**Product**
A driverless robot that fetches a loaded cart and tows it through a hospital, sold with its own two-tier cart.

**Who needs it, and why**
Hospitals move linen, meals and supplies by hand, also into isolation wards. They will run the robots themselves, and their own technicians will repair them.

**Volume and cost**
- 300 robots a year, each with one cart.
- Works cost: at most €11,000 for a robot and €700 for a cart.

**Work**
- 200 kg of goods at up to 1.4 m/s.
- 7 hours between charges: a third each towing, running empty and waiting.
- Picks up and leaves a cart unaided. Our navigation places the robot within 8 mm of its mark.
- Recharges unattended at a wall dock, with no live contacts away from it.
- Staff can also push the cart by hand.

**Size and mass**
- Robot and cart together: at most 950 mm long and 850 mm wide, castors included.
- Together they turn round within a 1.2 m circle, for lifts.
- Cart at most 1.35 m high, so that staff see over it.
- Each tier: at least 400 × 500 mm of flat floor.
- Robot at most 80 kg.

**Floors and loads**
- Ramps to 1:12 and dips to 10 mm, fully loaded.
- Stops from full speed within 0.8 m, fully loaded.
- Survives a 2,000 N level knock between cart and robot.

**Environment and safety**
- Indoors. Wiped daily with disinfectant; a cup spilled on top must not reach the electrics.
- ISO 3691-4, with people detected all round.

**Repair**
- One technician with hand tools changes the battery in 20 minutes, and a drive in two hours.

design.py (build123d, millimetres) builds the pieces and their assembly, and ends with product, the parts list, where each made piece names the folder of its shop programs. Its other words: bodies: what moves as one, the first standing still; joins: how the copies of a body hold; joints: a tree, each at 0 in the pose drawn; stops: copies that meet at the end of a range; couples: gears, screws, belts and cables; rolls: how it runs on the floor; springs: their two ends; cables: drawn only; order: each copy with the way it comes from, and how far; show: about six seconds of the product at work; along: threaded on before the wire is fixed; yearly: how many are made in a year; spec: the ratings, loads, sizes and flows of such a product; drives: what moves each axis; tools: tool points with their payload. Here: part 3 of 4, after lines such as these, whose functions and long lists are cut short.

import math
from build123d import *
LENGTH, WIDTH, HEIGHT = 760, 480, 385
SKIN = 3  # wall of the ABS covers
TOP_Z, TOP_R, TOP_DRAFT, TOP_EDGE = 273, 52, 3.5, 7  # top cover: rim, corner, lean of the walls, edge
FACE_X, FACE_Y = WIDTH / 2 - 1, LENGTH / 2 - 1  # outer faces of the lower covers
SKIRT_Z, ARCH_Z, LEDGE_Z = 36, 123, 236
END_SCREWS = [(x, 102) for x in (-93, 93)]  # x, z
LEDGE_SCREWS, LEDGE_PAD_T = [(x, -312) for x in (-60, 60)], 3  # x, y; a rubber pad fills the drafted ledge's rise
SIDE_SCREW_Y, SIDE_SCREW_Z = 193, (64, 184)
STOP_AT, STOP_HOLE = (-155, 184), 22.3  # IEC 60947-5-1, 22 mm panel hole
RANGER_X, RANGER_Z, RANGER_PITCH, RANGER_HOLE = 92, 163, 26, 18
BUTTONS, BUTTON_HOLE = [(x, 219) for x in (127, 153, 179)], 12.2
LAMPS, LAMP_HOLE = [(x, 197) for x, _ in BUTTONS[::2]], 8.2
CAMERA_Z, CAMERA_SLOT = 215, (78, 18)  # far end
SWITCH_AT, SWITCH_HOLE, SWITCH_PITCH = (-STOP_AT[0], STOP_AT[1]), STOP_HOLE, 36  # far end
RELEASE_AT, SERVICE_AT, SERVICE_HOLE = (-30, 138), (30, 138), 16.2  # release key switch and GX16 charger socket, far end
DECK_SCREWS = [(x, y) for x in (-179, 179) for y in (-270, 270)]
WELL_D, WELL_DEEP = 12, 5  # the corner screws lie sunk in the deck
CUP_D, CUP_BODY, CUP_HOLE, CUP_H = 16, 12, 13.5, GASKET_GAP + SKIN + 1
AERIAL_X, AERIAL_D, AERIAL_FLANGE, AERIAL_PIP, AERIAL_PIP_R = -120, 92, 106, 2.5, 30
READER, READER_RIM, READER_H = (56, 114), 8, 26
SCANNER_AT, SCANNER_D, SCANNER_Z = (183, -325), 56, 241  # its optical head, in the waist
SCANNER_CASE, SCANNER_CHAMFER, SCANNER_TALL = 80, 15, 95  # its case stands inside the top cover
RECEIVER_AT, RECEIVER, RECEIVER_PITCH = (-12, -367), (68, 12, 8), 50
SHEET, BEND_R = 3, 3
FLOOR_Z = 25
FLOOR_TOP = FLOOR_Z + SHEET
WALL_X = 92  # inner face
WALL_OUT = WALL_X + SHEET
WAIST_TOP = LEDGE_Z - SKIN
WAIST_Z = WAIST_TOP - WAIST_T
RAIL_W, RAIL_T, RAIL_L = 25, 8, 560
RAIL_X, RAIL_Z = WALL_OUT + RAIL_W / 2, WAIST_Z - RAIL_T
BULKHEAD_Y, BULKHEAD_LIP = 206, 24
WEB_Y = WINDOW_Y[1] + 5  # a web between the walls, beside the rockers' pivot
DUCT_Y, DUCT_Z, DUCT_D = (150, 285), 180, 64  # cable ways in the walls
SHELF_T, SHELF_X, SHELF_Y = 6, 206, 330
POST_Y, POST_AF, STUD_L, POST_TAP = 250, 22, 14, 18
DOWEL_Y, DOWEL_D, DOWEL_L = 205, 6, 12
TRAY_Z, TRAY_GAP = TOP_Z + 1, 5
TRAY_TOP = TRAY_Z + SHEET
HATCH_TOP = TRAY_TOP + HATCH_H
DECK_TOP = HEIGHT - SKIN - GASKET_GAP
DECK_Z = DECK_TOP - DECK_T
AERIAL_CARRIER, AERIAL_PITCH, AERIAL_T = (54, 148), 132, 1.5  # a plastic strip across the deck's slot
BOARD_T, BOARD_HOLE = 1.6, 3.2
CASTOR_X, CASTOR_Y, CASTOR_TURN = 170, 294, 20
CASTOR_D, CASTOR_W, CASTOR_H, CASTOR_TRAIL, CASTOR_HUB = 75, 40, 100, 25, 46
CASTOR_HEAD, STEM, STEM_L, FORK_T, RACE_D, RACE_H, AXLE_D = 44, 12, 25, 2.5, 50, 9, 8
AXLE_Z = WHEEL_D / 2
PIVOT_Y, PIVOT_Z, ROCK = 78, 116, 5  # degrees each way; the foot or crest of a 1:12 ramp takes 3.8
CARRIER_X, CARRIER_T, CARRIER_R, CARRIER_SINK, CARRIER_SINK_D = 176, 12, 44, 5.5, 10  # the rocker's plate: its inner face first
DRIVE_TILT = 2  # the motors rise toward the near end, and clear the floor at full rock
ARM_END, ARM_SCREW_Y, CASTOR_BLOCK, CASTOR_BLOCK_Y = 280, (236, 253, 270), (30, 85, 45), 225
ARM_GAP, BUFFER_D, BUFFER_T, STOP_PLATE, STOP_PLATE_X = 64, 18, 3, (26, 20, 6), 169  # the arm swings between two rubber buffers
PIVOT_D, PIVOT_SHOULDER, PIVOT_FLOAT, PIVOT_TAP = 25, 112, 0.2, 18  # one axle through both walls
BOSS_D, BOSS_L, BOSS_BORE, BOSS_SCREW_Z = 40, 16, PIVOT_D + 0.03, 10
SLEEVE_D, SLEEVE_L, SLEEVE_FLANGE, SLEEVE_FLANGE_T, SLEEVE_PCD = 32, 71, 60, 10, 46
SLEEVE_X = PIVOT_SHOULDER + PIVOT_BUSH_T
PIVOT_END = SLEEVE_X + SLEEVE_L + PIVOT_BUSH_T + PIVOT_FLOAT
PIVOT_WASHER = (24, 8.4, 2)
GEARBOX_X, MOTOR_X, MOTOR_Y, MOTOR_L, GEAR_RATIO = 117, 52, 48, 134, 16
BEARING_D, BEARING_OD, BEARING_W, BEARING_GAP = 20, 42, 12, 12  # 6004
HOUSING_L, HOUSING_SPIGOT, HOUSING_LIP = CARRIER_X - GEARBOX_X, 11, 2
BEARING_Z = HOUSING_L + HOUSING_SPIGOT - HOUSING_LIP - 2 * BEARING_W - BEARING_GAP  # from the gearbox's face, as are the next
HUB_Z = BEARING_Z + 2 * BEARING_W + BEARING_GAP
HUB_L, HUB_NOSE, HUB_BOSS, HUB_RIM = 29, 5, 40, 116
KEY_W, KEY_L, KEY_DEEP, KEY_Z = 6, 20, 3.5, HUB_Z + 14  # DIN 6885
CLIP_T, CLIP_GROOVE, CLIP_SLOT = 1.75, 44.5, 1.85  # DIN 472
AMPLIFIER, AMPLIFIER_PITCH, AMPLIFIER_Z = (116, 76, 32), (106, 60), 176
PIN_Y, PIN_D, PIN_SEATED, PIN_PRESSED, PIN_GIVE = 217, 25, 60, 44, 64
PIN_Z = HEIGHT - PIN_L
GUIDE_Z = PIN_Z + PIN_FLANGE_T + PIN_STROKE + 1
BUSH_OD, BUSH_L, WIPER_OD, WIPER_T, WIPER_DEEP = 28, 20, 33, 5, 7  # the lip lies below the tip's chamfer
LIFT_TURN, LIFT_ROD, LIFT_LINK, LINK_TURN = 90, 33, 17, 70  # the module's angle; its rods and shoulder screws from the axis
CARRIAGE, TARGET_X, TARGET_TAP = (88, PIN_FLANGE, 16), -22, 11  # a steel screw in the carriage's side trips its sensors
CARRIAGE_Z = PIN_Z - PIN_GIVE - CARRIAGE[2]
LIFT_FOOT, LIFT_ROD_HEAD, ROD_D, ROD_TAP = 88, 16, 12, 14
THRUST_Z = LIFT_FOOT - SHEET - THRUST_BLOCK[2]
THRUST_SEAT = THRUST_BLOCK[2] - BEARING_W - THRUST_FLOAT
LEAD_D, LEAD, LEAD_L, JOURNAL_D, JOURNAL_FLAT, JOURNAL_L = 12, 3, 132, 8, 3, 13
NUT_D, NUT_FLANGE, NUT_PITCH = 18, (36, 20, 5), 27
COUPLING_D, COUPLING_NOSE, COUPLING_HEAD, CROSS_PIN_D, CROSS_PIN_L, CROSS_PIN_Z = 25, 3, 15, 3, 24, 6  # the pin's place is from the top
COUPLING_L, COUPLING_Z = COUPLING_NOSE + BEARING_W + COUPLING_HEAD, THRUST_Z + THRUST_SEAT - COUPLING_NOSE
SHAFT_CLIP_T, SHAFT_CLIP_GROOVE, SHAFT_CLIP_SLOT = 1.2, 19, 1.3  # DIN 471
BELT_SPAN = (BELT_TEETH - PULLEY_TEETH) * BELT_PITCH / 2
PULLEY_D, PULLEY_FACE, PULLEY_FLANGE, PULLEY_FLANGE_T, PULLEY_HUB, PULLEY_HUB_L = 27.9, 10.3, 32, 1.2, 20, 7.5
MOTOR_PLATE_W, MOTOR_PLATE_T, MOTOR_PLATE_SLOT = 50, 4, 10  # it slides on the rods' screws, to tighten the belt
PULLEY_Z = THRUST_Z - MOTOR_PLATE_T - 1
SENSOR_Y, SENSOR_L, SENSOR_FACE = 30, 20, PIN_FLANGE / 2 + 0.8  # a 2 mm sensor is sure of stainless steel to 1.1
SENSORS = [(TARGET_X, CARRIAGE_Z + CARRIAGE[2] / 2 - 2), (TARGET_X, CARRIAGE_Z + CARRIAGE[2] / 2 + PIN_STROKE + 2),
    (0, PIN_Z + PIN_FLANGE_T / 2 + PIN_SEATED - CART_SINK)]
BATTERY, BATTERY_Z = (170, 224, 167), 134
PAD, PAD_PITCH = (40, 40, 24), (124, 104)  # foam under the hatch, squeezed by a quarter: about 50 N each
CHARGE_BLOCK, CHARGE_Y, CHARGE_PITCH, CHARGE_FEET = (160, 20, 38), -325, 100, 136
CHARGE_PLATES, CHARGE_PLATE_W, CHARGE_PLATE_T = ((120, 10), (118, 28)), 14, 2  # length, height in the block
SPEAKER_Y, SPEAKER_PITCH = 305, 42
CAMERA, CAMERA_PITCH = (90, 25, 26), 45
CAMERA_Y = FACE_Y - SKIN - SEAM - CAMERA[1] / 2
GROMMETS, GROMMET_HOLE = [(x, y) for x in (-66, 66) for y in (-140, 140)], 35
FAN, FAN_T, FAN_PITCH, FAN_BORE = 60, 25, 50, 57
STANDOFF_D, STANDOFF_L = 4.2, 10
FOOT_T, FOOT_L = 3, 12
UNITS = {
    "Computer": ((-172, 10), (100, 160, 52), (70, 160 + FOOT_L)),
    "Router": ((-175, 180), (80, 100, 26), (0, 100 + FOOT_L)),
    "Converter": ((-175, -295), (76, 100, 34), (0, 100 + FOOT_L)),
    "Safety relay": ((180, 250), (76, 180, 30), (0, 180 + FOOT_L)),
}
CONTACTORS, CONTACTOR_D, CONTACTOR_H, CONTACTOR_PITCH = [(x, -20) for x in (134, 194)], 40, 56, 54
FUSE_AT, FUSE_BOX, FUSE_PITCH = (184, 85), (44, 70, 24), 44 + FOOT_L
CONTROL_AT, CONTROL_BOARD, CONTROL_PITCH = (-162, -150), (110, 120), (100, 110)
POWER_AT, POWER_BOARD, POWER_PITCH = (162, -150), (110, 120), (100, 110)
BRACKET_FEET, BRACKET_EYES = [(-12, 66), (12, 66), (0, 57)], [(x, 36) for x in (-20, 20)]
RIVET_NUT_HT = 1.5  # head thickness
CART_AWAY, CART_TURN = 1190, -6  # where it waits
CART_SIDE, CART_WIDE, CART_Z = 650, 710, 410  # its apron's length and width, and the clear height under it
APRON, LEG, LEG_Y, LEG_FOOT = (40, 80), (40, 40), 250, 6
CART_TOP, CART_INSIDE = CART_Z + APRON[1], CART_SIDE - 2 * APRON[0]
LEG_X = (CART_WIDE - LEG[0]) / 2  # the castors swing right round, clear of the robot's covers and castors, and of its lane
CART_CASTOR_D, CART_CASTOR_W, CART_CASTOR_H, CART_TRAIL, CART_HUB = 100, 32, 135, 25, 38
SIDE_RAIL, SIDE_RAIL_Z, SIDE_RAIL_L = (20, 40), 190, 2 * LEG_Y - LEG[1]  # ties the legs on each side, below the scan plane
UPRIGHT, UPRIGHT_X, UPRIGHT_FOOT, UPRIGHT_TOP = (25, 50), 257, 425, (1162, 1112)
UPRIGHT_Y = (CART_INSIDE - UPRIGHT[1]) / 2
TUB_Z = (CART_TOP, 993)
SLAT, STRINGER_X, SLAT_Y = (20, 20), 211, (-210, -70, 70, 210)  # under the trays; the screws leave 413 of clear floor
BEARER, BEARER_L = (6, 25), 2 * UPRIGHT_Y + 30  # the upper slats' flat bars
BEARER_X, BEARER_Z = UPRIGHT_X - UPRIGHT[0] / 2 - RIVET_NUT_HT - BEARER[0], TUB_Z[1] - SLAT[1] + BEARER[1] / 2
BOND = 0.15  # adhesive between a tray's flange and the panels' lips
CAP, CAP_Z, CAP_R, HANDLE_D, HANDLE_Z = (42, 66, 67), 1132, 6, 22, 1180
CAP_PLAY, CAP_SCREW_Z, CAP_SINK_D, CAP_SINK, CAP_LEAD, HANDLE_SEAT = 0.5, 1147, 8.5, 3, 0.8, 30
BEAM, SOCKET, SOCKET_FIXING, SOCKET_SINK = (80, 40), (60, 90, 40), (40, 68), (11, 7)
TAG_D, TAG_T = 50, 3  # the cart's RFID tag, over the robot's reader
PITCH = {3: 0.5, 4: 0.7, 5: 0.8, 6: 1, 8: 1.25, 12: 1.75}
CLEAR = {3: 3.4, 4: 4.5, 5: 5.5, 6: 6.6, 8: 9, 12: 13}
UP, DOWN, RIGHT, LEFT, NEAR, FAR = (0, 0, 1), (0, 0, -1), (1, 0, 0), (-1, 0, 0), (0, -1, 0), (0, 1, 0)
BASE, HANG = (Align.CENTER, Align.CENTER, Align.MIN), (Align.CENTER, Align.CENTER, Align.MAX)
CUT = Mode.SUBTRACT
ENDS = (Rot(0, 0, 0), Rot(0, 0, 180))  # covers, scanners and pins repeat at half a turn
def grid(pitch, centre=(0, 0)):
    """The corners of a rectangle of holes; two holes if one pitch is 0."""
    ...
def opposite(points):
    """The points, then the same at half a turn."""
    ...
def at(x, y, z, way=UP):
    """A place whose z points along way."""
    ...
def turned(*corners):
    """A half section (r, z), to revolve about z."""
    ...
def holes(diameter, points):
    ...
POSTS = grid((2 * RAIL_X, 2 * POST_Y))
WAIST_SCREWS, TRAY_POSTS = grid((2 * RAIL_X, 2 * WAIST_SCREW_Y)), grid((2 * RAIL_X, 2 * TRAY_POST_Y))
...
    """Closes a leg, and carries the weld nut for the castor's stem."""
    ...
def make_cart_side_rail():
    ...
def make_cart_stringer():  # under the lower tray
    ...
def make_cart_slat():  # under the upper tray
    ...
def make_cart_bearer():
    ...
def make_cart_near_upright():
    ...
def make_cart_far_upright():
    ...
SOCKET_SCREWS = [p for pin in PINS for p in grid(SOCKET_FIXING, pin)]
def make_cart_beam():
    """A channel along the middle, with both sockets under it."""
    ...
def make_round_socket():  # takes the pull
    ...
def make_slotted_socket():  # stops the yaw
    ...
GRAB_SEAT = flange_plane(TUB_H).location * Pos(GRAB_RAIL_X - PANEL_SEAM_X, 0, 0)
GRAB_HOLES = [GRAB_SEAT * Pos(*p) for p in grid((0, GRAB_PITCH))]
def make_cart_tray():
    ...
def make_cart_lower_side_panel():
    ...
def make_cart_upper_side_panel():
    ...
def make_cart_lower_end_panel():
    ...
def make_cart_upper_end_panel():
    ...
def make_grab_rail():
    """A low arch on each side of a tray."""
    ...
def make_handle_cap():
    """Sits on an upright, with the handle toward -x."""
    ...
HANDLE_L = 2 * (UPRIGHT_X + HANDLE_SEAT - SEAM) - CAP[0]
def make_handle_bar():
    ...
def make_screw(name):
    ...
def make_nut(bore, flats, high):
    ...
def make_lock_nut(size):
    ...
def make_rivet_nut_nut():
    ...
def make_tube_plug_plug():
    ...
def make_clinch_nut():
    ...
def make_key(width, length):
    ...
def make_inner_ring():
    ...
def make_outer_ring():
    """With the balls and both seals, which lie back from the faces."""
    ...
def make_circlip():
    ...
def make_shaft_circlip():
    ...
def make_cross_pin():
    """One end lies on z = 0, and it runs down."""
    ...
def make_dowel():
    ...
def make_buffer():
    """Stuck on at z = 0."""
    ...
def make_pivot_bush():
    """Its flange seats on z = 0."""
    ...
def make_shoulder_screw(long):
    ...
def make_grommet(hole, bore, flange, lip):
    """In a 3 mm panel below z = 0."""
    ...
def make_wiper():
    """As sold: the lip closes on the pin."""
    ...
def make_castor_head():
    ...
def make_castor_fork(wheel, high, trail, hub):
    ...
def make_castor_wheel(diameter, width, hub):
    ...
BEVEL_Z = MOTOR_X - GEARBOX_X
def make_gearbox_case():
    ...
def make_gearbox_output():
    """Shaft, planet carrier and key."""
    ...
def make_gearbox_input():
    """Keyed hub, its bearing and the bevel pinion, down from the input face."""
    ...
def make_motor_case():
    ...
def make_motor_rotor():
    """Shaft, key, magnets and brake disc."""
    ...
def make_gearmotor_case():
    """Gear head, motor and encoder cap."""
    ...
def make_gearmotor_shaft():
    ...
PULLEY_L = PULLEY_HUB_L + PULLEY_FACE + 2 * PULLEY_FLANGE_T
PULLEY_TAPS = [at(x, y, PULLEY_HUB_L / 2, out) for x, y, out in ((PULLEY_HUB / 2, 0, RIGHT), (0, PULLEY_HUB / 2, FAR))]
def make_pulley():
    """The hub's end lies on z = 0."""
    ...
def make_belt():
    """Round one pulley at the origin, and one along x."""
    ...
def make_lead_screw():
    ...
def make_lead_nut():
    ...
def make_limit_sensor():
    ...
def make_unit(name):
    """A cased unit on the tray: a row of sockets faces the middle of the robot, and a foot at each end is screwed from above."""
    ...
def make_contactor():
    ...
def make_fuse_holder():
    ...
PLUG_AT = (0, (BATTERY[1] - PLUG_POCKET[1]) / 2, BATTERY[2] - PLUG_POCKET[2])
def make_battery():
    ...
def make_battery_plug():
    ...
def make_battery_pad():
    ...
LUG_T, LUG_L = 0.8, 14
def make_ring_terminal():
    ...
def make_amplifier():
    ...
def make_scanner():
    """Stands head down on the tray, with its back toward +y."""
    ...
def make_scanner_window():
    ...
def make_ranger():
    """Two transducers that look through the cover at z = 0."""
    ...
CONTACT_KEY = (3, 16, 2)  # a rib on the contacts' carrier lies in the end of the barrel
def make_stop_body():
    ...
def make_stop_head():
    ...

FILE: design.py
def make_contacts(blocks):
    with BuildPart() as contacts:
        Box(29.5, 29.5, 6, align=HANG)
        Box(*CONTACT_KEY, align=BASE)
        with Locations((0, 0, -6)), GridLocations(10, 0, blocks, 1):
            Box(9.7, 38, 28, align=HANG)
    return contacts.part


def make_button(thread, head, long):
    """A flush metal button or lamp, whose rim seats on z = 0."""
    with BuildPart() as button:
        revolve(turned((0, -long), (thread / 2, -long), (thread / 2, 0), (head / 2, 0), (head / 2 - 0.5, 1.5), (head / 2 - 2, 1.5),
            (head / 2 - 2.5, 1), (0, 1)), Axis.Z)
    return button.part

def make_switch_body():
    with BuildPart() as body:
        Box(46, 46, 42, align=HANG)
        fillet(body.edges().filter_by(Axis.Z), 5)
        revolve(turned((0, -12), (8.1, -12), (8.1, -9), (6.1, -9), (6.1, 0), (0, 0)), Axis.Z, mode=CUT)  # holds the spindle's collar
        with GridLocations(SWITCH_PITCH, 0, 2, 1):
            Cylinder(2, 8, align=HANG, mode=CUT)
    return body.part


def make_switch_knob():
    with BuildPart() as knob:
        revolve(turned((0, -11.9), (8, -11.9), (8, -9.1), (6, -9.1), (6, SKIN + 0.5), (10.5, SKIN + 0.5), (10.5, SKIN + 5), (0, SKIN + 5)), Axis.Z)
        with BuildSketch(Plane.XY.offset(SKIN + 5)):
            SlotOverall(20, 6, rotation=90)
        extrude(amount=12)
    return knob.part


def make_key_switch():
    with BuildPart() as body:
        revolve(turned((0, -13), (11, -13), (11, 0), (15, 0), (15, 7.5), (13.5, 9), (9.6, 9), (9.6, 2), (6.1, 2), (6.1, -3), (8.1, -3), (8.1, -6),
            (0, -6)), Axis.Z)
        with Locations((0, 11.5)):  # the lug keeps it from turning
            Box(3, 2.4, 1.6, align=HANG)
        with Locations((0, 0, -13)):
            Box(*CONTACT_KEY, align=BASE, mode=CUT)
    return body.part


def make_key_lock():
    """Flush with the bezel, and without its key, which the staff keep."""
    with BuildPart() as lock:
        revolve(turned((0, -5.9), (8, -5.9), (8, -3.1), (6, -3.1), (6, 2.1), (9.5, 2.1), (9.5, 9), (0, 9)), Axis.Z)
        with Locations((0, 0, 9)):
            Box(2, 8, 11, align=HANG, mode=CUT)
    return lock.part


def make_service_socket():
    """GX16; its flange lies behind the panel, at z = 0."""
    with BuildPart() as body:
        revolve(turned((0, -7.5), (8, -7.5), (8, -2.5), (9.5, -2.5), (9.5, 0), (8, 0), (8, 11.5), (6.6, 11.5), (6.6, 2), (0, 2)), Axis.Z)
        with GridLocations(7.6, 0, 2, 1):
            Cylinder(1, 9, align=BASE)
    return body.part


def make_camera():
    with BuildPart() as camera:
        with BuildSketch(Plane.XZ):
            RectangleRounded(CAMERA[0], CAMERA[2], 9)
        extrude(amount=CAMERA[1] / 2, both=True)
        with Locations(*[at(x, CAMERA[1] / 2, 0, FAR) for x in (-28, -8, 10, 28)]):  # lenses and projector
            Cylinder(4.5, 1, align=HANG, mode=CUT)
        with Locations(*[(x, 0, CAMERA[2] / 2) for x, _ in CAMERA_SCREWS]):
            Cylinder(1.5, 7, align=HANG, mode=CUT)
    return camera.part


def make_receiver():
    with BuildPart() as receiver:
        Box(*RECEIVER, align=HANG)
        with GridLocations(RECEIVER_PITCH, 0, 2, 1):
            Cylinder(1.5, 6, align=HANG, mode=CUT)
    return receiver.part


def make_cart_reader():
    """Its rim is bonded under the top cover with sealant all round, and its face lies flush."""
    with BuildPart() as reader:
        with BuildSketch():
            RectangleRounded(*READER, 6)
        extrude(amount=-READER_H)
        with BuildSketch(Plane.XY.offset(-SKIN)):
            RectangleRounded(READER[0] + 2 * READER_RIM, READER[1] + 2 * READER_RIM, 6 + READER_RIM)
        extrude(amount=-3)
    return reader.part


def make_cart_tag():
    """Stuck on at z = 0."""
    with BuildPart() as tag:
        Cylinder(TAG_D / 2, TAG_T, align=HANG)
    return tag.part


def make_aerial():
    with BuildPart() as aerial:
        Box(50, 40, AERIAL_T, align=BASE)
    return aerial.part


def make_speaker():
    with BuildPart() as speaker:
        with BuildSketch():
            RectangleRounded(52, 52, 5)
            holes(CLEAR[3], grid((SPEAKER_PITCH, SPEAKER_PITCH)))
        extrude(amount=2)
        revolve(turned((0, 0), (24, 0), (24, 4), (15, 20), (20, 20), (20, 34), (0, 34)), Axis.Z)
        Cone(22, 7, 13, align=BASE, mode=CUT)
    return speaker.part


def make_fan_frame():
    with BuildPart() as frame:
        with BuildSketch():
            RectangleRounded(FAN, FAN, 4)
            holes(4.3, FAN_SCREWS)
            Circle(FAN_BORE / 2, mode=CUT)
        extrude(amount=FAN_T)
        with PolarLocations(0, 3):
            Box(FAN_BORE / 2 + 0.5, 3, 3, align=(Align.MIN, Align.CENTER, Align.MIN))
        revolve(turned((0, 0), (15.5, 0), (15.5, 3), (4, 3), (4, 14), (6, 14), (6, 16), (0, 16)), Axis.Z)
    return frame.part


def make_fan_rotor():
    with BuildPart() as rotor:
        with Locations((0, 0, FAN_T / 2 + 1)), PolarLocations(20.5, 7):
            Box(13, 18, 1, rotation=(55, 0, 0))
        revolve(turned((4.1, 3.2), (15.5, 3.2), (15.5, FAN_T - 1), (0, FAN_T - 1), (0, 16.2), (6.2, 16.2), (6.2, 13.8), (4.1, 13.8)), Axis.Z)
    return rotor.part


# ---- Places
CART = Rot(0, 0, CART_TURN) * Pos(0, CART_AWAY, 0)
CASTORS = [Pos(x, y, CASTOR_H) for x, y in grid((2 * CASTOR_X, 2 * CASTOR_Y))]
CART_CASTORS = [CART * Pos(x, y, CART_CASTOR_H) for x, y in grid((2 * LEG_X, 2 * LEG_Y))]
CASTOR_AXLE = Rot(0, 0, CASTOR_TURN) * at(0, -CASTOR_TRAIL, CASTOR_D / 2 - CASTOR_H, RIGHT)
CART_AXLE = at(0, -CART_TRAIL, CART_CASTOR_D / 2 - CART_CASTOR_H, RIGHT)
CART_SIDES = [CART * end for end in ENDS]  # right, left
CART_TRAYS = [CART * Pos(0, 0, z) for z in TUB_Z]
CART_UPRIGHTS = [CART * Pos(0, y, UPRIGHT_FOOT) * end * Pos(UPRIGHT_X, 0, 0) for y in (-UPRIGHT_Y, UPRIGHT_Y) for end in ENDS]  # the near pair first
PIVOTS = [at(0, PIVOT_Y, PIVOT_Z, RIGHT), at(0, PIVOT_Y, PIVOT_Z, LEFT)]
ROCKERS = [end * at(CARRIER_X, 0, AXLE_Z, RIGHT) for end in ENDS]
FLIPS = (Rot(0, 0, 0), Rot(0, 180, 0))  # right and left share a piece by turning it over
DRIVES = [end * at(GEARBOX_X, 0, AXLE_Z, RIGHT) * Rot(0, 0, turn) for end, turn in zip(ENDS, (180 - DRIVE_TILT, DRIVE_TILT))]
INPUTS = [drive * at(MOTOR_Y, 0, BEVEL_Z, RIGHT) * Rot(0, 0, turn) for drive, turn in zip(DRIVES, (180, 0))]  # both motors' plugs are on top
MOTORS = [place * Rot(0, 180, 0) * Rot(0, 0, 90) for place in INPUTS]
LIFTS = [end * Pos(0, -PIN_Y, 0) * Rot(0, 0, LIFT_TURN) for end in ENDS]
LIFT_SHAFT = Rot(0, 0, -90)  # the cross pin goes in clear of the rods
GEARMOTOR_AT = at(0, -BELT_SPAN, THRUST_Z, DOWN)
PULLEYS = [LIFT_SHAFT * at(0, 0, PULLEY_Z, DOWN), at(0, -BELT_SPAN, PULLEY_Z, DOWN)]
STOPS = [end * at(x, -FACE_Y, z, NEAR) for end, (x, z) in zip(ENDS, (STOP_AT, FAR_STOP_AT))]
SWITCH = ENDS[1] * at(FAR_SWITCH_AT[0], SKIN - FACE_Y, FAR_SWITCH_AT[1], NEAR)
RELEASE, SERVICE = [ENDS[1] * at(x, back - FACE_Y, z, NEAR) for (x, z), back in ((RELEASE_AT, 0), (SERVICE_AT, SKIN))]
CHARGER = at(0, CHARGE_Y - CHARGE_BLOCK[1] / 2, FLOOR_TOP, NEAR)


def each(piece, places):
    return [place * piece for place in places]


def on(frames, *places):
    """Every place in every frame, frame by frame."""
    return [frame * place for frame in frames for place in places]


def level(points, z, way=UP):
    return [at(x, y, z, way) for x, y in points]


def face(points, back=0):
    """Places on the near cover, from points in x and z."""
    return [at(x, back - FACE_Y, z, NEAR) for x, z in points]


# Screws in metal that have no lock nut go in with medium thread lock; it is kept off the ABS covers, the boards and the charging contacts
SCREWS = {
    "Boss screw": "ISO4026 M6x8",
    "Sleeve screw": "ISO4762 M6x20",
    "Castor block screw": "ISO4762 M8x30",
    "Pivot screw, thread lock": "ISO7380 M8x16",
    "Gearbox bolt": "ISO4762 M5x75",
    "Motor screw": "ISO4762 M5x16",
    "Wheel screw, thread lock": "ISO7380 M8x16",
    "Amplifier screw, thread lock": "ISO7380 M4x8",
    "Waist screw": "ISO7380 M6x12",
    "Backing screw": "ISO10642 M4x10",
    "Charge block screw": "ISO7380 M5x16",
    "Contact screw": "ISO7380 M3x30",
    "Speaker screw, thread lock": "ISO7380 M3x6",
    "Light screw": "ISO7380 M3x6",
    "Camera screw": "ISO10642 M3x10",
    "End cover screw": "ISO7380 M4x8",
    "Ledge screw": "ISO7380 M4x12",
    "Side cover screw": "ISO7380 M4x10",
    "Switch screw": "ISO7380 M4x8",
    "Unit screw, thread lock": "ISO7380 M4x8",
    "Board screw": "ISO7380 M3x6",
    "Tray screw": "ISO7380 M8x16",
    "Hatch screw": "ISO7380 M4x8",
    "Fan screw": "ISO4762 M4x30",
    "Scanner screw, thread lock": "ISO7380 M4x8",
    "Bracket screw, thread lock": "ISO7380 M4x8",
    "Receiver screw": "ISO4762 M3x8",
    "Lift rod head screw": "ISO10642 M5x25",
    "Lift rod foot screw, thread lock": "ISO4762 M5x35",
    "Lead nut screw": "ISO4762 M3x16",
    "Target screw": "ISO10642 M4x10",
    "Gearmotor screw": "ISO7380 M4x10",
    "Pulley screw": "ISO4026 M4x5",
    "Aerial screw": "ISO7380 M4x10",
    "Pin housing screw": "ISO10642 M6x20",
    "Deck screw": "ISO10642 M8x20",
    "Top cover screw": "ISO10642 M5x12",
    "Corner screw": "ISO7380 M4x10",
    "Cart socket screw": "ISO4762 M6x45",
    "Cart tray screw": "ISO7380 M4x10",
    "Cart bearer screw": "ISO7380 M6x25",
    "Cart grab rail screw": "ISO7380 M5x16",
    "Cart handle screw": "ISO7380 M4x10",
}


def screws(name, places):
    return each(make_screw(SCREWS[name]), places)


if __name__ == "__main__":
    bearings = on(DRIVES, Pos(0, 0, BEARING_Z), Pos(0, 0, HUB_Z - BEARING_W)) + on(LIFTS, Pos(0, 0, THRUST_Z + THRUST_SEAT))
    shelves = on([ENDS[1] * Pos(0, 0, CASTOR_H + SHELF_T / 2)], *[flip * Pos(0, 0, -SHELF_T / 2) for flip in FLIPS])
    bosses = on(PIVOTS, Pos(0, 0, WALL_OUT))
    sleeves = on(PIVOTS, Pos(0, 0, SLEEVE_X))
    blocks = [castor * Pos(0, 0, CASTOR_BLOCK[2] / 2) * flip for castor, flip in zip(CASTORS[::-2], FLIPS)]
    side_seats = on(ENDS, *[at(FACE_X, y, z, RIGHT) for y, z in SIDE_SCREWS])
    bulkheads = on(ENDS, *[Pos(0, 0, BULKHEAD_Z) * flip for flip in FLIPS])
    stop_plates = on(bulkheads[:2], *[at(STOP_PLATE_X + STOP_PLATE[0] / 2, BULKHEAD_Y + SHEET / 2, side * (ARM_GAP / 2 + BUFFER_T), (0, 0, side))
        for side in (-1, 1)])
    clinched = [
        *on(ENDS, *[at(WALL_X, y, z, LEFT) for y, z in AMPLIFIER_SCREWS]),
        *on(bulkheads, *[at(FACE_X - SKIN - SHEET, SIDE_SCREW_Y, z - BULKHEAD_Z, LEFT) for z in SIDE_SCREW_Z]),
        *on(ENDS, *[at(x, SKIN + SHEET - FACE_Y, z, FAR) for x, z in END_SCREWS]),
        *level(FAN_SCREWS, HATCH_TOP - SHEET, DOWN), *level(SCANNER_FEET, TRAY_TOP + SHEET), *level(UNIT_SCREWS + HATCH_SCREWS, TRAY_Z, DOWN)]
    behind_block = [-CHARGE_BLOCK[1] - deep for deep in (0, 2.4, 2.4 + LUG_T)]
    lift_shafts = on(LIFTS, LIFT_SHAFT * Pos(0, 0, COUPLING_Z))
    pulleys = on(LIFTS, *PULLEYS)
    pulley_screws = [tap * Pos(0, 0, tip + 5 - PULLEY_HUB / 2) for tap, tip in zip(PULLEY_TAPS, (JOURNAL_FLAT, JOURNAL_D / 2))]
    ledge_seats = level(opposite(LEDGE_SCREWS), LEDGE_Z + LEDGE_PAD_T)
    upright_ends = on(CART_UPRIGHTS, at(0, 0, 0, DOWN)) + on(CART_UPRIGHTS[2:], Pos(0, 0, UPRIGHT_TOP[1] - UPRIGHT_FOOT))
    tray_sides = on(CART_TRAYS, *ENDS)
    tray_seats = on(CART_TRAYS, *level(TUB_SCREWS, SKIN))
    assembly = Compound(children=[
        Pos(0, 0, FLOOR_Z) * make_floor(),  # Floor-1
        *each(make_wall(), [Pos(WALL_X, 0, 0), Pos(-WALL_OUT, 0, 0)]),  # Wall
        *each(make_pivot_boss(), bosses),  # Pivot boss
        *each(make_rail(), on(ENDS, Pos(RAIL_X, 0, RAIL_Z))),  # Rail
        *each(make_slotted_bulkhead(), bulkheads[:2]),  # Slotted bulkhead
        *each(make_stop_plate(), stop_plates),  # Stop plate
        *each(make_buffer(), stop_plates),  # Buffer
        *each(make_bulkhead(), bulkheads[2:]),  # Bulkhead
        *each(make_castor_shelf(), shelves),  # Castor shelf
        *each(make_end_plate(), on(ENDS, Pos(0, SKIN + SHEET - FACE_Y, 0))),  # End plate
        Pos(0, 0, BATTERY_Z) * make_battery_tray(),  # Battery tray-1
        Pos(0, WEB_Y, (FLOOR_TOP + BATTERY_Z - SHEET) / 2) * make_cross_web(),  # Cross web-1
        *each(make_clinch_nut(), clinched),  # Clinch nut
        *each(make_grommet(DUCT_D, DUCT_D - 8, DUCT_D + 8, 2.2), on(ENDS, *[at(WALL_OUT, y, z, RIGHT) for y, z in DUCTS])),  # Duct grommet
        *each(make_dowel(), level(DOWELS, WAIST_TOP - DOWEL_L)),  # Dowel

        PIVOTS[0] * make_pivot_axle(),  # Pivot axle-1
        *screws("Boss screw", on(bosses, at(PIVOT_D / 2 + 8, 0, BOSS_SCREW_Z, RIGHT))),  # Boss screw
        ROCKERS[0] * make_right_rocker(),  # Right rocker-1
        ROCKERS[1] * make_left_rocker(),  # Left rocker-1
        *each(make_pivot_sleeve(), sleeves),  # Pivot sleeve
        *screws("Sleeve screw", on(sleeves, *level(SLEEVE_HOLES, SLEEVE_SEAT - SLEEVE_FLANGE_T, DOWN))),  # Sleeve screw
        *each(make_pivot_bush(), on(sleeves, at(0, 0, 0, DOWN), at(0, 0, SLEEVE_L))),  # Pivot bush
        *each(tube(*PIVOT_WASHER), on(PIVOTS, Pos(0, 0, PIVOT_END))),  # Pivot washer
        *screws("Pivot screw, thread lock", on(PIVOTS, Pos(0, 0, PIVOT_END + PIVOT_WASHER[2]))),  # Pivot screw, thread lock
        *each(make_castor_block(), blocks),  # Castor block
        *screws("Castor block screw", on(on(blocks, *BLOCK_SCREWS), Pos(0, 0, CARRIER_T))),  # Castor block screw
        *each(make_lock_nut(STEM), on(CASTORS[::2], Pos(0, 0, SHELF_T))),  # Castor nut
        *each(make_castor_head(), CASTORS),  # Castor head
        *each(make_castor_fork(CASTOR_D, CASTOR_H, CASTOR_TRAIL, CASTOR_HUB), on(CASTORS, Rot(0, 0, CASTOR_TURN))),  # Castor fork
        *each(make_castor_wheel(CASTOR_D, CASTOR_W, CASTOR_HUB), on(CASTORS, CASTOR_AXLE)),  # Castor wheel

        *each(make_wheel_shaft(), DRIVES),  # Wheel shaft
        *each(make_inner_ring(), bearings),  # Bearing inner ring
        *each(make_outer_ring(), bearings),  # Bearing outer ring
        *each(make_bearing_spacer(), on(DRIVES, Pos(0, 0, BEARING_Z + BEARING_W))),  # Bearing spacer
        *each(make_bearing_housing(), DRIVES),  # Bearing housing
        *each(make_circlip(), on(DRIVES, Pos(0, 0, BEARING_Z - CLIP_SLOT))),  # Bearing circlip
        *each(make_gearbox_case(), DRIVES),  # Gearbox case
        *each(make_gearbox_output(), DRIVES),  # Gearbox output
        *each(make_gearbox_input(), INPUTS),  # Gearbox input
        *screws("Gearbox bolt", on(DRIVES, *level(FLANGE_HOLES, HOUSING_L + CARRIER_T - CARRIER_SINK))),  # Gearbox bolt
        *each(make_motor_case(), MOTORS),  # Wheel motor
        *each(make_motor_rotor(), MOTORS),  # Wheel motor rotor
        *screws("Motor screw", on(MOTORS, *level(FLANGE_HOLES, -8, DOWN))),  # Motor screw
        *each(make_key(KEY_W, KEY_L), on(DRIVES, Pos(BEARING_D / 2 - KEY_DEEP, 0, KEY_Z))),  # Wheel key
        *each(make_wheel_hub(), on(DRIVES, Pos(0, 0, HUB_Z))),  # Wheel hub
        *each(make_tyre(), on(DRIVES, Pos(0, 0, HUB_Z))),  # Tyre
        *each(tube(30, 8.4, 1.5), on(DRIVES, Pos(0, 0, HUB_Z + HUB_L))),  # Wheel washer
        *screws("Wheel screw, thread lock", on(DRIVES, Pos(0, 0, HUB_Z + HUB_L + 1.5))),  # Wheel screw, thread lock
        *each(make_amplifier(), on(ENDS, at(WALL_OUT, 0, AMPLIFIER_Z, RIGHT))),  # Servo amplifier
        *screws("Amplifier screw, thread lock", on(ENDS, *[at(WALL_OUT + 3, y, z, RIGHT) for y, z in AMPLIFIER_SCREWS])),  # Amplifier screw, thread lock

        Pos(0, 0, BATTERY_Z) * make_battery(),  # Battery-1
        Pos(0, 0, BATTERY_Z) * Pos(*PLUG_AT) * make_battery_plug(),  # Battery plug-1
        CHARGER * make_charge_block(),  # Charge block-1
        CHARGER * Pos(0, CHARGE_PLATES[0][1]) * make_minus_plate(),  # Minus charging plate-1
        CHARGER * Pos(0, CHARGE_PLATES[1][1]) * make_plus_plate(),  # Plus charging plate-1
        *screws("Contact screw", on([CHARGER], *level(CHARGE_SCREWS, CHARGE_PLATE_T))),  # Contact screw
        *each(make_nut(3, 5.5, 2.4), on([CHARGER], *level(CHARGE_SCREWS, behind_block[0], DOWN), *level(LIVE_SCREWS, 0, DOWN), *level(LIVE_SCREWS, behind_block[2], DOWN))),  # Contact nut
        *each(make_ring_terminal(), on([CHARGER], *level(LIVE_SCREWS, behind_block[1], DOWN))),  # Ring terminal
        *screws("Charge block screw", level(CHARGE_BLOCK_SCREWS, FLOOR_Z, DOWN)),  # Charge block screw
        Pos(0, SPEAKER_Y, FLOOR_TOP) * make_speaker(),  # Speaker-1
        *screws("Speaker screw, thread lock", level(SPEAKER_SCREWS, FLOOR_TOP + 2)),  # Speaker screw, thread lock

        Pos(0, 0, WAIST_Z) * make_waist_plate(),  # Waist plate-1
        *screws("Waist screw", level(WAIST_SCREWS, WAIST_TOP)),  # Waist screw
        *each(make_switch_backing(), BACKINGS),  # Switch backing
        *screws("Backing screw", level(BACKING_SCREWS, WAIST_TOP)),  # Backing screw
        *each(make_light_board(), LIGHTS),  # Light board
        *screws("Light screw", level(LIGHT_SCREWS, WAIST_TOP + BOARD_T)),  # Light screw
        *each(make_diffuser(), on(ENDS, Pos(0, 0, WAIST_TOP))),  # Light diffuser
        Pos(0, CAMERA_Y, CAMERA_Z) * make_camera(),  # Depth camera-1
        *screws("Camera screw", level(CAMERA_SCREWS, WAIST_TOP)),  # Camera screw
        *each(make_waist_post(), level(POSTS + TRAY_POSTS, WAIST_TOP)),  # Waist post
        *each(make_deck_post(), level(POSTS, TRAY_TOP)),  # Deck post

        Pos(0, 0, TRAY_Z) * make_electronics_tray(),  # Electronics tray-1
        *screws("Tray screw", level(TRAY_POSTS, TRAY_TOP)),  # Tray screw
        *each(make_grommet(GROMMET_HOLE, 28, 42, 2.2), level(GROMMETS, TRAY_TOP)),  # Grommet
        *each(tube(STANDOFF_D, 3, STANDOFF_L), level(STANDOFFS, TRAY_Z)),  # Standoff
        Pos(*CONTROL_AT, TRAY_Z + STANDOFF_L) * make_control_board(),  # Control board-1
        Pos(*POWER_AT, TRAY_Z + STANDOFF_L) * make_power_board(),  # Power board-1
        *screws("Board screw", level(STANDOFFS, TRAY_Z + STANDOFF_L + BOARD_T)),  # Board screw
        Pos(*UNITS["Computer"][0], TRAY_TOP) * make_unit("Computer"),  # Computer-1
        Pos(*UNITS["Router"][0], TRAY_TOP) * make_unit("Router"),  # Router-1
        Pos(*UNITS["Converter"][0], TRAY_TOP) * make_unit("Converter"),  # Converter-1
        Pos(*UNITS["Safety relay"][0], TRAY_TOP) * make_unit("Safety relay"),  # Safety relay-1
        *each(make_contactor(), level(CONTACTORS, TRAY_TOP)),  # Contactor
        Pos(*FUSE_AT, TRAY_TOP) * make_fuse_holder(),  # Main fuse-1
        *screws("Unit screw, thread lock", level(UNIT_SCREWS, TRAY_TOP + FOOT_T)),  # Unit screw, thread lock
        Pos(0, 0, TRAY_TOP) * make_battery_hatch(),  # Battery hatch-1
        *each(make_battery_pad(), level(grid(PAD_PITCH), HATCH_TOP - SHEET)),  # Battery pad
        *screws("Hatch screw", level(HATCH_SCREWS, TRAY_TOP + SHEET)),  # Hatch screw
        Pos(0, 0, HATCH_TOP) * make_fan_frame(),  # Fan frame-1
        Pos(0, 0, HATCH_TOP) * make_fan_rotor(),  # Fan rotor-1
        *screws("Fan screw", level(FAN_SCREWS, HATCH_TOP + FAN_T)),  # Fan screw
        *each(make_scanner(), SCANNERS),  # Laser scanner
        *each(make_scanner_window(), on(SCANNERS, Pos(0, 0, SCANNER_Z - TRAY_TOP))),  # Scanner window
        *each(make_scanner_bracket(), SCANNERS),  # Scanner bracket
        *screws("Scanner screw, thread lock", on(SCANNERS, *[at(x, SCANNER_CASE / 2 + SHEET, z, FAR) for x, z in BRACKET_EYES])),  # Scanner screw, thread lock
        *screws("Bracket screw, thread lock", level(SCANNER_FEET, TRAY_Z, DOWN)),  # Bracket screw, thread lock
        Pos(*RECEIVER_AT, TRAY_Z) * make_receiver(),  # Docking receiver-1
        *screws("Receiver screw", level(RECEIVER_SCREWS, TRAY_TOP)),  # Receiver screw

        *each(make_pin_housing(), on(LIFTS, Pos(0, 0, GUIDE_Z))),  # Pin housing
        *each(tube(BUSH_OD, PIN_D, BUSH_L), on(LIFTS, Pos(0, 0, GUIDE_Z + 0.5), Pos(0, 0, HEIGHT - WIPER_DEEP - 0.5 - BUSH_L))),  # Pin bush
        *each(make_wiper(), on(LIFTS, Pos(0, 0, HEIGHT - WIPER_DEEP))),  # Pin wiper
        *each(make_coupling_pin(), on(LIFTS, Pos(0, 0, PIN_Z))),  # Coupling pin
        *each(make_pin_spring(), on(LIFTS, Pos(0, 0, PIN_Z - PIN_GIVE))),  # Pin spring
        *each(make_shoulder_screw(PIN_GIVE + CARRIAGE[2]), on(LIFTS, *level(LIFT_LINKS, PIN_Z, DOWN))),  # Shoulder screw
        *each(make_lift_carriage(), on(LIFTS, Pos(0, 0, CARRIAGE_Z))),  # Lift carriage
        *screws("Target screw", on(LIFTS, Pos(0, 0, CARRIAGE_Z) * TARGET)),  # Target screw
        *each(make_lead_nut(), on(LIFTS, Pos(0, 0, CARRIAGE_Z))),  # Lead nut
        *screws("Lead nut screw", on(LIFTS, *level(grid((NUT_PITCH, 0)), CARRIAGE_Z - NUT_FLANGE[2], DOWN))),  # Lead nut screw
        *each(make_lead_screw(), on(lift_shafts, Pos(0, 0, COUPLING_L))),  # Lead screw
        *each(make_shaft_coupling(), lift_shafts),  # Shaft coupling
        *each(make_cross_pin(), on(lift_shafts, at(CROSS_PIN_L / 2, 0, COUPLING_L - CROSS_PIN_Z, RIGHT))),  # Cross pin
        *each(make_shaft_circlip(), on(lift_shafts, Pos(0, 0, COUPLING_NOSE - SHAFT_CLIP_SLOT))),  # Coupling circlip
        *each(make_lift_rod(), on(LIFTS, *level(LIFT_RODS, LIFT_FOOT))),  # Lift rod
        *each(make_carriage_stop(), on(LIFTS, *level(LIFT_RODS, LIFT_FOOT))),  # Carriage stop
        *each(make_sensor_bracket(), on(LIFTS, Pos(0, 0, LIFT_FOOT))),  # Sensor bracket
        *each(make_thrust_block(), on(LIFTS, Pos(0, 0, THRUST_Z))),  # Thrust block

        *each(make_gearmotor_plate(), on(LIFTS, Pos(0, 0, THRUST_Z - MOTOR_PLATE_T))),  # Gearmotor plate
        *each(make_gearmotor_case(), on(LIFTS, GEARMOTOR_AT)),  # Pin gearmotor
        *each(make_gearmotor_shaft(), on(LIFTS, GEARMOTOR_AT)),  # Pin gearmotor shaft
        *screws("Gearmotor screw", on(on(LIFTS, GEARMOTOR_AT), *level(GEARMOTOR_HOLES, MOTOR_PLATE_T))),  # Gearmotor screw
        *each(make_pulley(), pulleys),  # Pulley
        *screws("Pulley screw", on(pulleys, *pulley_screws)),  # Pulley screw
        *each(make_belt(), on(LIFTS, PULLEYS[0] * Pos(0, 0, (PULLEY_HUB_L + PULLEY_L) / 2))),  # Belt
        *screws("Lift rod head screw", on(LIFTS, *level(LIFT_RODS, DECK_Z))),  # Lift rod head screw
        *screws("Lift rod foot screw, thread lock", on(LIFTS, *level(LIFT_RODS, THRUST_Z - MOTOR_PLATE_T, DOWN))),  # Lift rod foot screw, thread lock
        *each(make_limit_sensor(), on(LIFTS, *[at(x, SENSOR_FACE, z, FAR) for x, z in SENSORS])),  # Limit sensor
        *each(make_nut(8, 13, 4), on(LIFTS, *[at(x, SENSOR_Y + SHEET, z, FAR) for x, z in SENSORS])),  # Sensor nut

        Pos(0, 0, DECK_Z) * make_deck_plate(),  # Deck plate-1
        *screws("Pin housing screw", level(HOUSING_SCREWS, DECK_TOP)),  # Pin housing screw
        *screws("Deck screw", level(POSTS, DECK_TOP)),  # Deck screw
        Pos(AERIAL_X, 0, DECK_Z - SKIN) * make_aerial_carrier(),  # Aerial carrier-1
        *screws("Aerial screw", level(AERIAL_SCREWS, DECK_Z - SKIN, DOWN)),  # Aerial screw
        Pos(AERIAL_X, 0, DECK_Z) * make_aerial(),  # Aerial-1
        *each(make_pin_gasket(), level(PINS, DECK_TOP)),  # Pin gasket

        Pos(0, 0, TOP_Z) * make_top_cover(),  # Top cover-1
        Pos(AERIAL_X, 0, AERIAL_Z) * make_aerial_cap(),  # Aerial cap-1
        Pos(0, 0, HEIGHT) * make_cart_reader(),  # Cart reader-1
        *each(make_cover_cup(), level(BEZEL_SCREWS, DECK_TOP)),  # Cover cup
        *screws("Top cover screw", level(BEZEL_SCREWS, DECK_TOP + CUP_H)),  # Top cover screw
        *each(make_cover_boss(), level(DECK_SCREWS, COVER_BOSS_Z)),  # Cover boss
        *each(tube(*SIDE_WASHER), level(DECK_SCREWS, HEIGHT - WELL_DEEP)),  # Corner washer
        *screws("Corner screw", level(DECK_SCREWS, HEIGHT - WELL_DEEP + SIDE_WASHER[2])),  # Corner screw
        ENDS[0] * make_near_cover(),  # Near cover-1
        ENDS[1] * make_far_cover(),  # Far cover-1
        *each(make_side_cover(), ENDS),  # Side cover
        *screws("End cover screw", on(ENDS, *face(END_SCREWS))),  # End cover screw
        *each(tube(*SIDE_WASHER[:2], LEDGE_PAD_T), level(opposite(LEDGE_SCREWS), WAIST_TOP)),  # Ledge pad
        *each(tube(*SIDE_WASHER), ledge_seats),  # Ledge washer
        *screws("Ledge screw", on(ledge_seats, Pos(0, 0, SIDE_WASHER[2]))),  # Ledge screw
        *each(tube(*SIDE_WASHER), side_seats),  # Side cover washer
        *screws("Side cover screw", on(side_seats, Pos(0, 0, SIDE_WASHER[2]))),  # Side cover screw
        *each(make_grommet(RANGER_HOLE, RANGER_HOLE - 3.6, RANGER_HOLE + 1.5, 0.8), on(ENDS, *face(RANGER_EYES))),  # Sensor sleeve
        *each(make_ranger(), on(ENDS, *face(grid((2 * RANGER_X, 0), (0, RANGER_Z))))),  # Ultrasonic sensor
        *each(make_stop_body(), STOPS),  # Emergency stop body
        *each(make_stop_head(), STOPS),  # Emergency stop head
        *each(tube(29, 22, 6), on(STOPS, Pos(0, 0, -SKIN - 6))),  # Emergency stop nut
        *each(make_contacts(3), on(STOPS, Pos(0, 0, -13))),  # Emergency stop contacts
        *each(make_button(12, 14, 22), face(BUTTONS)),  # Lit button
        *each(make_nut(12, 14, 3), face(BUTTONS, SKIN + 3)),  # Button nut
        *each(make_button(8, 10, 18), face(LAMPS)),  # Indicator lamp
        *each(make_nut(8, 10, 2), face(LAMPS, SKIN + 2)),  # Lamp nut
        SWITCH * make_switch_body(),  # Main switch-1
        SWITCH * make_switch_knob(),  # Main switch knob-1
        *screws("Switch screw", on(ENDS[1:], *face(SWITCH_SCREWS))),  # Switch screw
        RELEASE * make_key_switch(),  # Release switch-1
        RELEASE * make_key_lock(),  # Release switch lock-1
        RELEASE * Pos(0, 0, -SKIN - 6) * tube(29, 22, 6),  # Release switch nut-1
        RELEASE * Pos(0, 0, -13) * make_contacts(2),  # Release switch contacts-1
        SERVICE * make_service_socket(),  # Charger socket-1
        SERVICE * Pos(0, 0, SKIN) * make_nut(16, 19, 3),  # Charger socket nut-1

        *each(make_cart_apron(), on(CART_SIDES, at(LEG_X, 0, CART_Z + APRON[1] / 2, NEAR))),  # Cart apron
        *each(make_cart_end_apron(), on([CART * Rot(0, 0, turn) for turn in (-90, 90)], at((CART_SIDE - APRON[0]) / 2, 0, CART_Z + APRON[1] / 2, NEAR))),  # Cart end apron
        *each(make_cart_leg(), on(CART_CASTORS, Pos(0, 0, LEG_FOOT))),  # Cart leg
        *each(make_cart_foot(), CART_CASTORS),  # Cart foot plate
        *each(make_nut(STEM, 19, 10), on(CART_CASTORS, Pos(0, 0, LEG_FOOT))),  # Cart weld nut
        *each(make_cart_side_rail(), on(CART_SIDES, at(LEG_X, 0, SIDE_RAIL_Z, NEAR))),  # Cart side rail
        CART * Pos(0, 0, CART_Z + SOCKET[2]) * make_cart_beam(),  # Cart beam-1
        CART * Pos(0, 0, CART_Z + SOCKET[2]) * make_cart_tag(),  # Cart tag-1
        *each(make_cart_stringer(), on(CART_SIDES, at(STRINGER_X, 0, CART_TOP - SLAT[1] / 2, NEAR))),  # Cart stringer
        *each(make_cart_near_upright(), CART_UPRIGHTS[:2]),  # Cart near upright
        *each(make_cart_far_upright(), CART_UPRIGHTS[2:]),  # Cart far upright
        *each(make_rivet_nut_nut(), on(CART_UPRIGHTS, BEARER_SEAT)),  # Cart rivet nut
        *each(make_tube_plug_plug(), on(upright_ends, Rot(0, 0, 90))),  # Cart upright cap
        CART * Pos(0, -PIN_Y, CART_Z) * make_round_socket(),  # Cart round socket-1
        CART * Pos(0, PIN_Y, CART_Z) * make_slotted_socket(),  # Cart slotted socket-1
        *screws("Cart socket screw", on([CART], *level(SOCKET_SCREWS, CART_Z + SOCKET_SINK[1], DOWN))),  # Cart socket screw
        *each(make_lock_nut(6), on([CART], *level(SOCKET_SCREWS, CART_Z + SOCKET[2] + SHEET))),  # Cart socket nut
        *each(make_castor_head(), CART_CASTORS),  # Cart castor head
        *each(make_castor_fork(CART_CASTOR_D, CART_CASTOR_H, CART_TRAIL, CART_HUB), CART_CASTORS),  # Cart castor fork
        *each(make_castor_wheel(CART_CASTOR_D, CART_CASTOR_W, CART_HUB), on(CART_CASTORS, CART_AXLE)),  # Cart castor wheel
        *each(make_cart_bearer(), on(CART_SIDES, Pos(BEARER_X, 0, BEARER_Z))),  # Cart bearer
        *each(make_cart_slat(), on([CART], *[at(0, y, TUB_Z[1] - SLAT[1] / 2, RIGHT) for y in SLAT_Y])),  # Cart slat
        *screws("Cart bearer screw", on(CART_UPRIGHTS, BEARER_SEAT * Pos(0, 0, RIVET_NUT_HT + BEARER[0]))),  # Cart bearer screw
        *each(make_cart_tray(), CART_TRAYS),  # Cart tray
        *each(tube(*SIDE_WASHER), tray_seats),  # Cart tray washer
        *screws("Cart tray screw", on(tray_seats, Pos(0, 0, SIDE_WASHER[2]))),  # Cart tray screw
        *each(make_cart_lower_side_panel(), tray_sides[:2]),  # Cart lower side panel
        *each(make_cart_lower_end_panel(), tray_sides[:2]),  # Cart lower end panel
        *each(make_cart_upper_side_panel(), tray_sides[2:]),  # Cart upper side panel
        *each(make_cart_upper_end_panel(), tray_sides[2:]),  # Cart upper end panel
        *each(make_grab_rail(), on(tray_sides, GRAB_SEAT)),  # Cart grab rail
        *screws("Cart grab rail screw", on(on(tray_sides, *GRAB_HOLES), at(0, 0, -2 * SKIN - BOND, DOWN))),  # Cart grab rail screw
        *each(make_handle_cap(), on(CART_UPRIGHTS[:2], Pos(0, 0, CAP_Z - UPRIGHT_FOOT))),  # Cart handle cap
        CART * at(-HANDLE_L / 2, -UPRIGHT_Y, HANDLE_Z, RIGHT) * make_handle_bar(),  # Cart handle-1
        *screws("Cart handle screw", on(CART_UPRIGHTS[:2], CAP_SEAT * Pos(0, 0, (CAP[0] - UPRIGHT[0]) / 2 - CAP_SINK))),  # Cart handle screw
    ])


# ---- The product
def names(piece, count=1, lot=0):
    """The names of count copies; lot picks the next so many."""
    return [f"{piece}-{lot * count + k + 1}" for k in range(count)]


def copies(counts, lot=0):
    return [name for piece, count in counts.items() for name in names(piece, count, lot)]


def point(place, *local):
    return [round(v, 2) for v in (place * Pos(*local, 0) if len(local) == 2 else place * Pos(*(local or (0, 0, 0)))).position]


def way(place, local=UP):
    return [round(v, 4) for v in (place * Pos(*local)).position - place.position]


def made(name, material, finish, **more):
    return {name: {"folder": name.lower().replace(" ", "_"), "material": material, "finish": finish, **more}}


def bought(name, what, finish, grams, material="steel", **more):
    return {name: {"bought": what, "material": material, "finish": finish, "grams": grams, **more}}


def thread(size, start, end, male=False, pitch=None):
    return {"male": male, "d": size, "pitch": pitch or PITCH[size], "from": list(start), "to": list(end)}


def tapped(size, depth, places):
    return [thread(size, point(place), point(place, 0, 0, -depth)) for place in places]


def put(what, source=UP, travel=60, **more):
    return {"put": what, "from": list(source), "travel": travel, **more}


def build(name, *steps):
    return {"group": name, "steps": list(steps)}


def first(*what):
    return {"put": list(what)}


STEEL, BAR_STEEL, ACETAL = "mild steel S235", "free-cutting steel 11SMnPb30", "acetal (POM)"
ALUMINIUM, SHEET_ALUMINIUM = "aluminium 6061-T6", "aluminium 5052-H32"
WHITE, BLACK, GREY = "#f1f1f3 plastic", "black plastic", "#77787c paint"
CASTOR = "swivel castor with threaded stem M12 x 25, double ball race, polyurethane wheel 75 x 40, 100 high, 75 kg"
CART_CASTOR = "swivel castor with threaded stem M12 x 25, double ball race, rubber-tyred wheel 100 x 32, 135 high, 80 kg"
SEALING_WASHER = "captive EPDM washer for M4, 9 across, 1 thick"
GEARBOX = "right-angle planetary gearbox, 60 mm flange, 16:1, 40 N m, lip seal"
SERVO = "brushless servo motor 60 mm, 24 V, 400 W, 1.27 N m, 3000 rpm, with spring brake 1.47 N m and encoder 10000 counts"
GEARMOTOR = "brushed DC motor with planetary gear head and encoder, 42 dia, 24 V 2.8 A, 300 rpm, 1.1 N m"
LEAD_SET = "lead screw Tr12 x 3 with machined end and bronze flange nut"
SCANNER = "safety laser scanner 270 deg, PL d, two OSSD outputs, switched protective fields to 3 m, ranging to 20 m by Ethernet, 80 x 80 x 95, 24 V 6 W"
PACK = "LiFePO4 battery 24 V 40 Ah, with handle, protection board, fuse, thermistor, CAN gauge, and a keyed plug with a fused charging pole"
KEY_SWITCH = "panel key switch 22 mm, 3 positions, spring return to the middle, where the key comes out, 2 NO"
CHARGE_SOCKET = "round panel socket GX16, two poles, 7 A"
STOP = "mushroom emergency stop, latching, three break contacts, head 40, for a 22 hole"
BUTTON = "piezo push button 12 mm, lit white, 24 V"
LAMP = "flush metal LED indicator, 24 V, for an 8 hole"
ISOLATOR = "battery main switch 48 V 60 A, rotary, with detents"
AXIAL_FAN = "ball-bearing cooling fan 24 V 2 W, 60 square, 38 m3/h"
UNIT_TYPES = {
    "Computer": ("fanless industrial computer 12 V 25 W, with isolated CAN, Ethernet, USB, speaker output and an inertial sensor", "dark grey paint", 1100),
    "Router": ("wireless client and Ethernet switch 12 V 4 W", "#27354a paint", 220),
    "Converter": ("isolated DC converter 24 V to 12 V, 100 W", "aluminium", 380),
    "Safety relay": ("configurable safety relay 24 V, PL e, inputs for two stops, two scanners, speed, key, feedback and reset, direct and delayed outputs",
        "yellow plastic", 360),
}


def post_threads(length):
    return [thread(8, (0, 0, -2.5), (0, 0, -STUD_L), True), thread(8, (0, 0, length), (0, 0, length - POST_TAP))]


MADE = {
    **{k: v for name in ("Floor", "Wall", "Bulkhead", "Slotted bulkhead", "Stop plate", "Pivot boss", "Castor shelf", "End plate", "Battery tray", "Cross web")
        for k, v in made(name, STEEL, "black paint").items()},
    **made("Rail", STEEL, "black paint", threads=[thread(size, (0, y, RAIL_T), (0, y, 0)) for size, y in RAIL_HOLES]),
    **made("Switch backing", STEEL, "zinc steel"),
    **made("Battery hatch", SHEET_ALUMINIUM, "aluminium"),
    **made("Scanner bracket", SHEET_ALUMINIUM, "aluminium"),
    **made("Sensor bracket", STEEL, "zinc steel"),
    **made("Waist plate", SHEET_ALUMINIUM, "white paint"),
    **made("Electronics tray", SHEET_ALUMINIUM, "aluminium"),
    **made("Deck plate", ALUMINIUM, "aluminium"),
    **made("Waist post", BAR_STEEL, "zinc steel", threads=post_threads(TRAY_Z - WAIST_TOP)),
    **made("Deck post", BAR_STEEL, "zinc steel", threads=post_threads(DECK_Z - TRAY_TOP)),
    **made("Pivot axle", "steel C45", "nickel"),
    **made("Pivot sleeve", ALUMINIUM, "aluminium"),
    **made("Right rocker", ALUMINIUM, "aluminium"),
    **made("Left rocker", ALUMINIUM, "aluminium"),
    **made("Castor block", ALUMINIUM, "aluminium"),
    **made("Wheel shaft", "steel C45", "blackened steel"),
    **made("Bearing spacer", BAR_STEEL, "blackened steel"),
    **made("Bearing housing", ALUMINIUM, "aluminium"),
    **made("Wheel hub", ALUMINIUM, "aluminium"),
    **made("Tyre", "rubber", "#34343a rubber"),  # cast polyurethane
    **made("Pin housing", ALUMINIUM, "black anodised aluminium"),
    **made("Coupling pin", "stainless steel 17-4PH H1025", "stainless steel"),
    **made("Pin spring", "spring steel", "steel"),
    **made("Lift rod", "stainless steel 303", "stainless steel"),
    **made("Thrust block", ALUMINIUM, "aluminium"),
    **made("Gearmotor plate", STEEL, "zinc steel"),
    **made("Lift carriage", ACETAL, "white plastic"),
    **made("Carriage stop", ACETAL, BLACK),
    **made("Shaft coupling", "stainless steel 303", "stainless steel"),
    **made("Charge block", ACETAL, BLACK),
    **made("Minus charging plate", "copper", "nickel"),
    **made("Plus charging plate", "copper", "nickel"),
    **made("Control board", "FR4", "green"),
    **made("Power board", "FR4", "green"),
    **made("Light board", "FR4", "white"),
    **made("Light diffuser", "PC", "#fbf3ea plastic"),
    **{k: v for name in ("Top cover", "Near cover", "Far cover", "Side cover", "Aerial cap", "Cover boss") for k, v in made(name, "ABS", WHITE).items()},
    **made("Aerial carrier", "ABS", BLACK),
    **made("Cover cup", "stainless steel 303", "stainless steel"),
    **made("Pin gasket", "foam", "black rubber"),
    **{k: v for name in ("apron", "end apron", "leg", "foot plate", "side rail", "beam", "stringer", "near upright", "far upright", "bearer", "slat")
        for k, v in made(f"Cart {name}", STEEL, GREY).items()},
    **made("Cart round socket", ACETAL, BLACK),
    **made("Cart slotted socket", ACETAL, BLACK),
    **made("Cart tray", "ABS", "#45464a plastic"),
    **{k: v for name in ("lower side", "upper side", "lower end", "upper end") for k, v in made(f"Cart {name} panel", "ABS", WHITE).items()},
    **made("Cart grab rail", ALUMINIUM, "white paint"),
    **made("Cart handle cap", "ABS", WHITE),
    **made("Cart handle", "aluminium 6063-T6", "#d9dadc paint"),
}
BOUGHT = {
    **{name: {"bought": size} for name, size in SCREWS.items()},
    **{name: {"bought": SCREWS[name], "finish": "stainless steel"} for name in ("Corner screw", "Cart tray screw", "Cart handle screw")},
    "Bearing inner ring": {"bought": "BEARING 6004"},
    "Bearing outer ring": {"bought": "BEARING 6004"},
    "Standoff": {"bought": f"STANDOFF M3x{STANDOFF_L}"},
    "Clinch nut": {"bought": "CLINCH M4"},
    "Dowel": {"bought": f"ISO2338 {DOWEL_D}x{DOWEL_L}"},
    "Contact nut": {"bought": "ISO4032 M3"},
    "Sensor nut": {"bought": "ISO4035 M8x1"},
    "Castor nut": {"bought": f"ISO7040 M{STEM}"},
    "Buffer": {"bought": f"FOOT {BUFFER_D}x{BUFFER_T}"},
    **bought("Pivot bush", "flanged plain bush 20 x 23 x 21.5, flange 30, plastic", "dark grey plastic", 3.8, "filled pa6 with solid lubricant"),
    **bought("Pivot washer", "large washer ISO 7093 M8, 24 x 2, zinc steel", "zinc steel", 6.2),
    **bought("Castor head", CASTOR, "zinc steel", 118, threads=[thread(STEM, (0, 0, 0), (0, 0, STEM_L), True)]),
    **bought("Castor fork", CASTOR, "#5d5a57 steel", 194),
    **bought("Castor wheel", CASTOR, "#34343a rubber", 150, "rubber"),
    **bought("Bearing circlip", "bore circlip DIN 472 42 x 1.75, groove 44.5 x 1.85", "blackened steel", 5.4, "spring steel", flexible=True),
    **bought("Gearbox case", GEARBOX, "aluminium", 1150, "aluminium",
        threads=tapped(5, 12, level(FLANGE_HOLES, 0) + [at(MOTOR_Y, y, BEVEL_Z + z, RIGHT) for y, z in FLANGE_HOLES])),
    **bought("Gearbox output", GEARBOX, "steel", 380),
    **bought("Gearbox input", GEARBOX, "steel", 170),
    **bought("Wheel motor", SERVO, "black paint", 1350, "aluminium"),
    **bought("Wheel motor rotor", SERVO, "steel", 450),
    **bought("Wheel key", "round-ended feather key 6 x 6, 20 long, to DIN 6885", "steel", 5.3),
    **bought("Wheel washer", "large or penny washer M8, 30 x 1.5, zinc steel", "zinc steel", 7.7),
    **{k: v for name in ("Side cover washer", "Ledge washer", "Corner washer", "Cart tray washer")
        for k, v in bought(name, SEALING_WASHER, "white rubber", 0.06, "rubber EPDM").items()},
    **bought("Ledge pad", "self-adhesive EPDM washer for M4, 9 across, 3 thick", "white rubber", 0.18, "rubber EPDM"),
    **bought("Servo amplifier", "servo amplifier 24 V, 20 A, 60 A peak, CANopen, with separate logic supply, STO, safe brake output, release input, "
        "encoder output, soft start and braking resistor", "#1f4e8c paint", 380, "aluminium"),
    **bought("Battery", PACK, "#1766c2 plastic", 11300, "plastic"),
    **bought("Battery plug", PACK, BLACK, 70, "plastic"),
    **bought("Battery pad", "self-adhesive EPDM foam pad 40 x 40 x 24", "black rubber", 5.5, "foam"),
    **bought("Ring terminal", "crimp ring terminal, bare, M3, for 2.5 mm2", "tin", 0.8, "copper"),
    **bought("Duct grommet", "rubber grommet for a 64 mm hole, 64 x 56, 3 mm panel", "black rubber", 11, "rubber", flexible=True),
    **bought("Speaker", "voice loudspeaker 4 ohm 5 W, square frame 52", "black paint", 110),
    **bought("Depth camera", "depth camera, USB 3, 5 V 2 W", "black paint", 72, "aluminium",
        threads=tapped(3, 7, [Pos(x, 0, CAMERA[2] / 2) for x, _ in CAMERA_SCREWS])),
    **bought("Grommet", "rubber grommet for a 35 mm hole, 35 x 28, 3 mm panel", "black rubber", 6, "rubber", flexible=True),
    **{k: v for name, unit in UNIT_TYPES.items() for k, v in bought(name, *unit, "aluminium").items()},
    **bought("Contactor", "DC contactor 100 A, with mirror contact, coil 24 V 4 W with suppressor", BLACK, 190, "plastic"),
    **bought("Main fuse", "bolt-down fuses 40 A and 20 A, 32 V, in a covered twin holder", "red plastic", 110, "plastic"),
    **bought("Fan frame", AXIAL_FAN, BLACK, 38, "plastic"),
    **bought("Fan rotor", AXIAL_FAN, "dark grey plastic", 26, "plastic"),
    **bought("Laser scanner", SCANNER, "dark grey paint", 720, "aluminium",
        threads=tapped(4, 7, [at(x, SCANNER_CASE / 2, z, FAR) for x, z in BRACKET_EYES])),
    **bought("Scanner window", SCANNER, BLACK, 80, "PC"),
    **bought("Docking receiver", "infrared docking receiver 5 V", BLACK, 12, "plastic", threads=tapped(3, 6, level(grid((RECEIVER_PITCH, 0)), 0))),
    **bought("Pin bush", "wrapped composite bush 25 x 28 x 20", "bronze", 18.7),
    **bought("Pin wiper", "rod wiper seal 25 x 33 x 5, pressed in", "black rubber", 3, "rubber NBR"),
    **bought("Shoulder screw", "shoulder screw 6 x 80, M5, 12.9", "blackened steel", 21.5,
        threads=[thread(5, (0, 0, 0), (0, 0, -9.5), True)]),
    **bought("Lead screw", LEAD_SET, "steel", 96),
    **bought("Lead nut", LEAD_SET, "bronze", 48, "bronze"),
    **bought("Cross pin", "slotted spring pin ISO 8752 3 x 24, heavy duty, 6.32 kN", "blackened steel", 0.8, "spring steel", flexible=True),
    **bought("Coupling circlip", "shaft circlip DIN 471 20 x 1.2, groove 19 x 1.3", "blackened steel", 1.3, "spring steel"),
    **bought("Pin gearmotor", GEARMOTOR, "steel", 645, threads=tapped(4, 8, level(GEARMOTOR_HOLES, 0))),
    **bought("Pin gearmotor shaft", GEARMOTOR, "steel", 11),
    **bought("Pulley", "timing pulley HTD 3M, 30 teeth, 9 mm belt, bore 8", "aluminium", 24.3, "aluminium",
        threads=tapped(4, (PULLEY_HUB - JOURNAL_D) / 2, PULLEY_TAPS)),
    **bought("Belt", "timing belt HTD 3M, 3 mm pitch, 9 wide, endless, 195 long, 65 teeth", "black rubber", 3.8, "rubber", flexible=True),
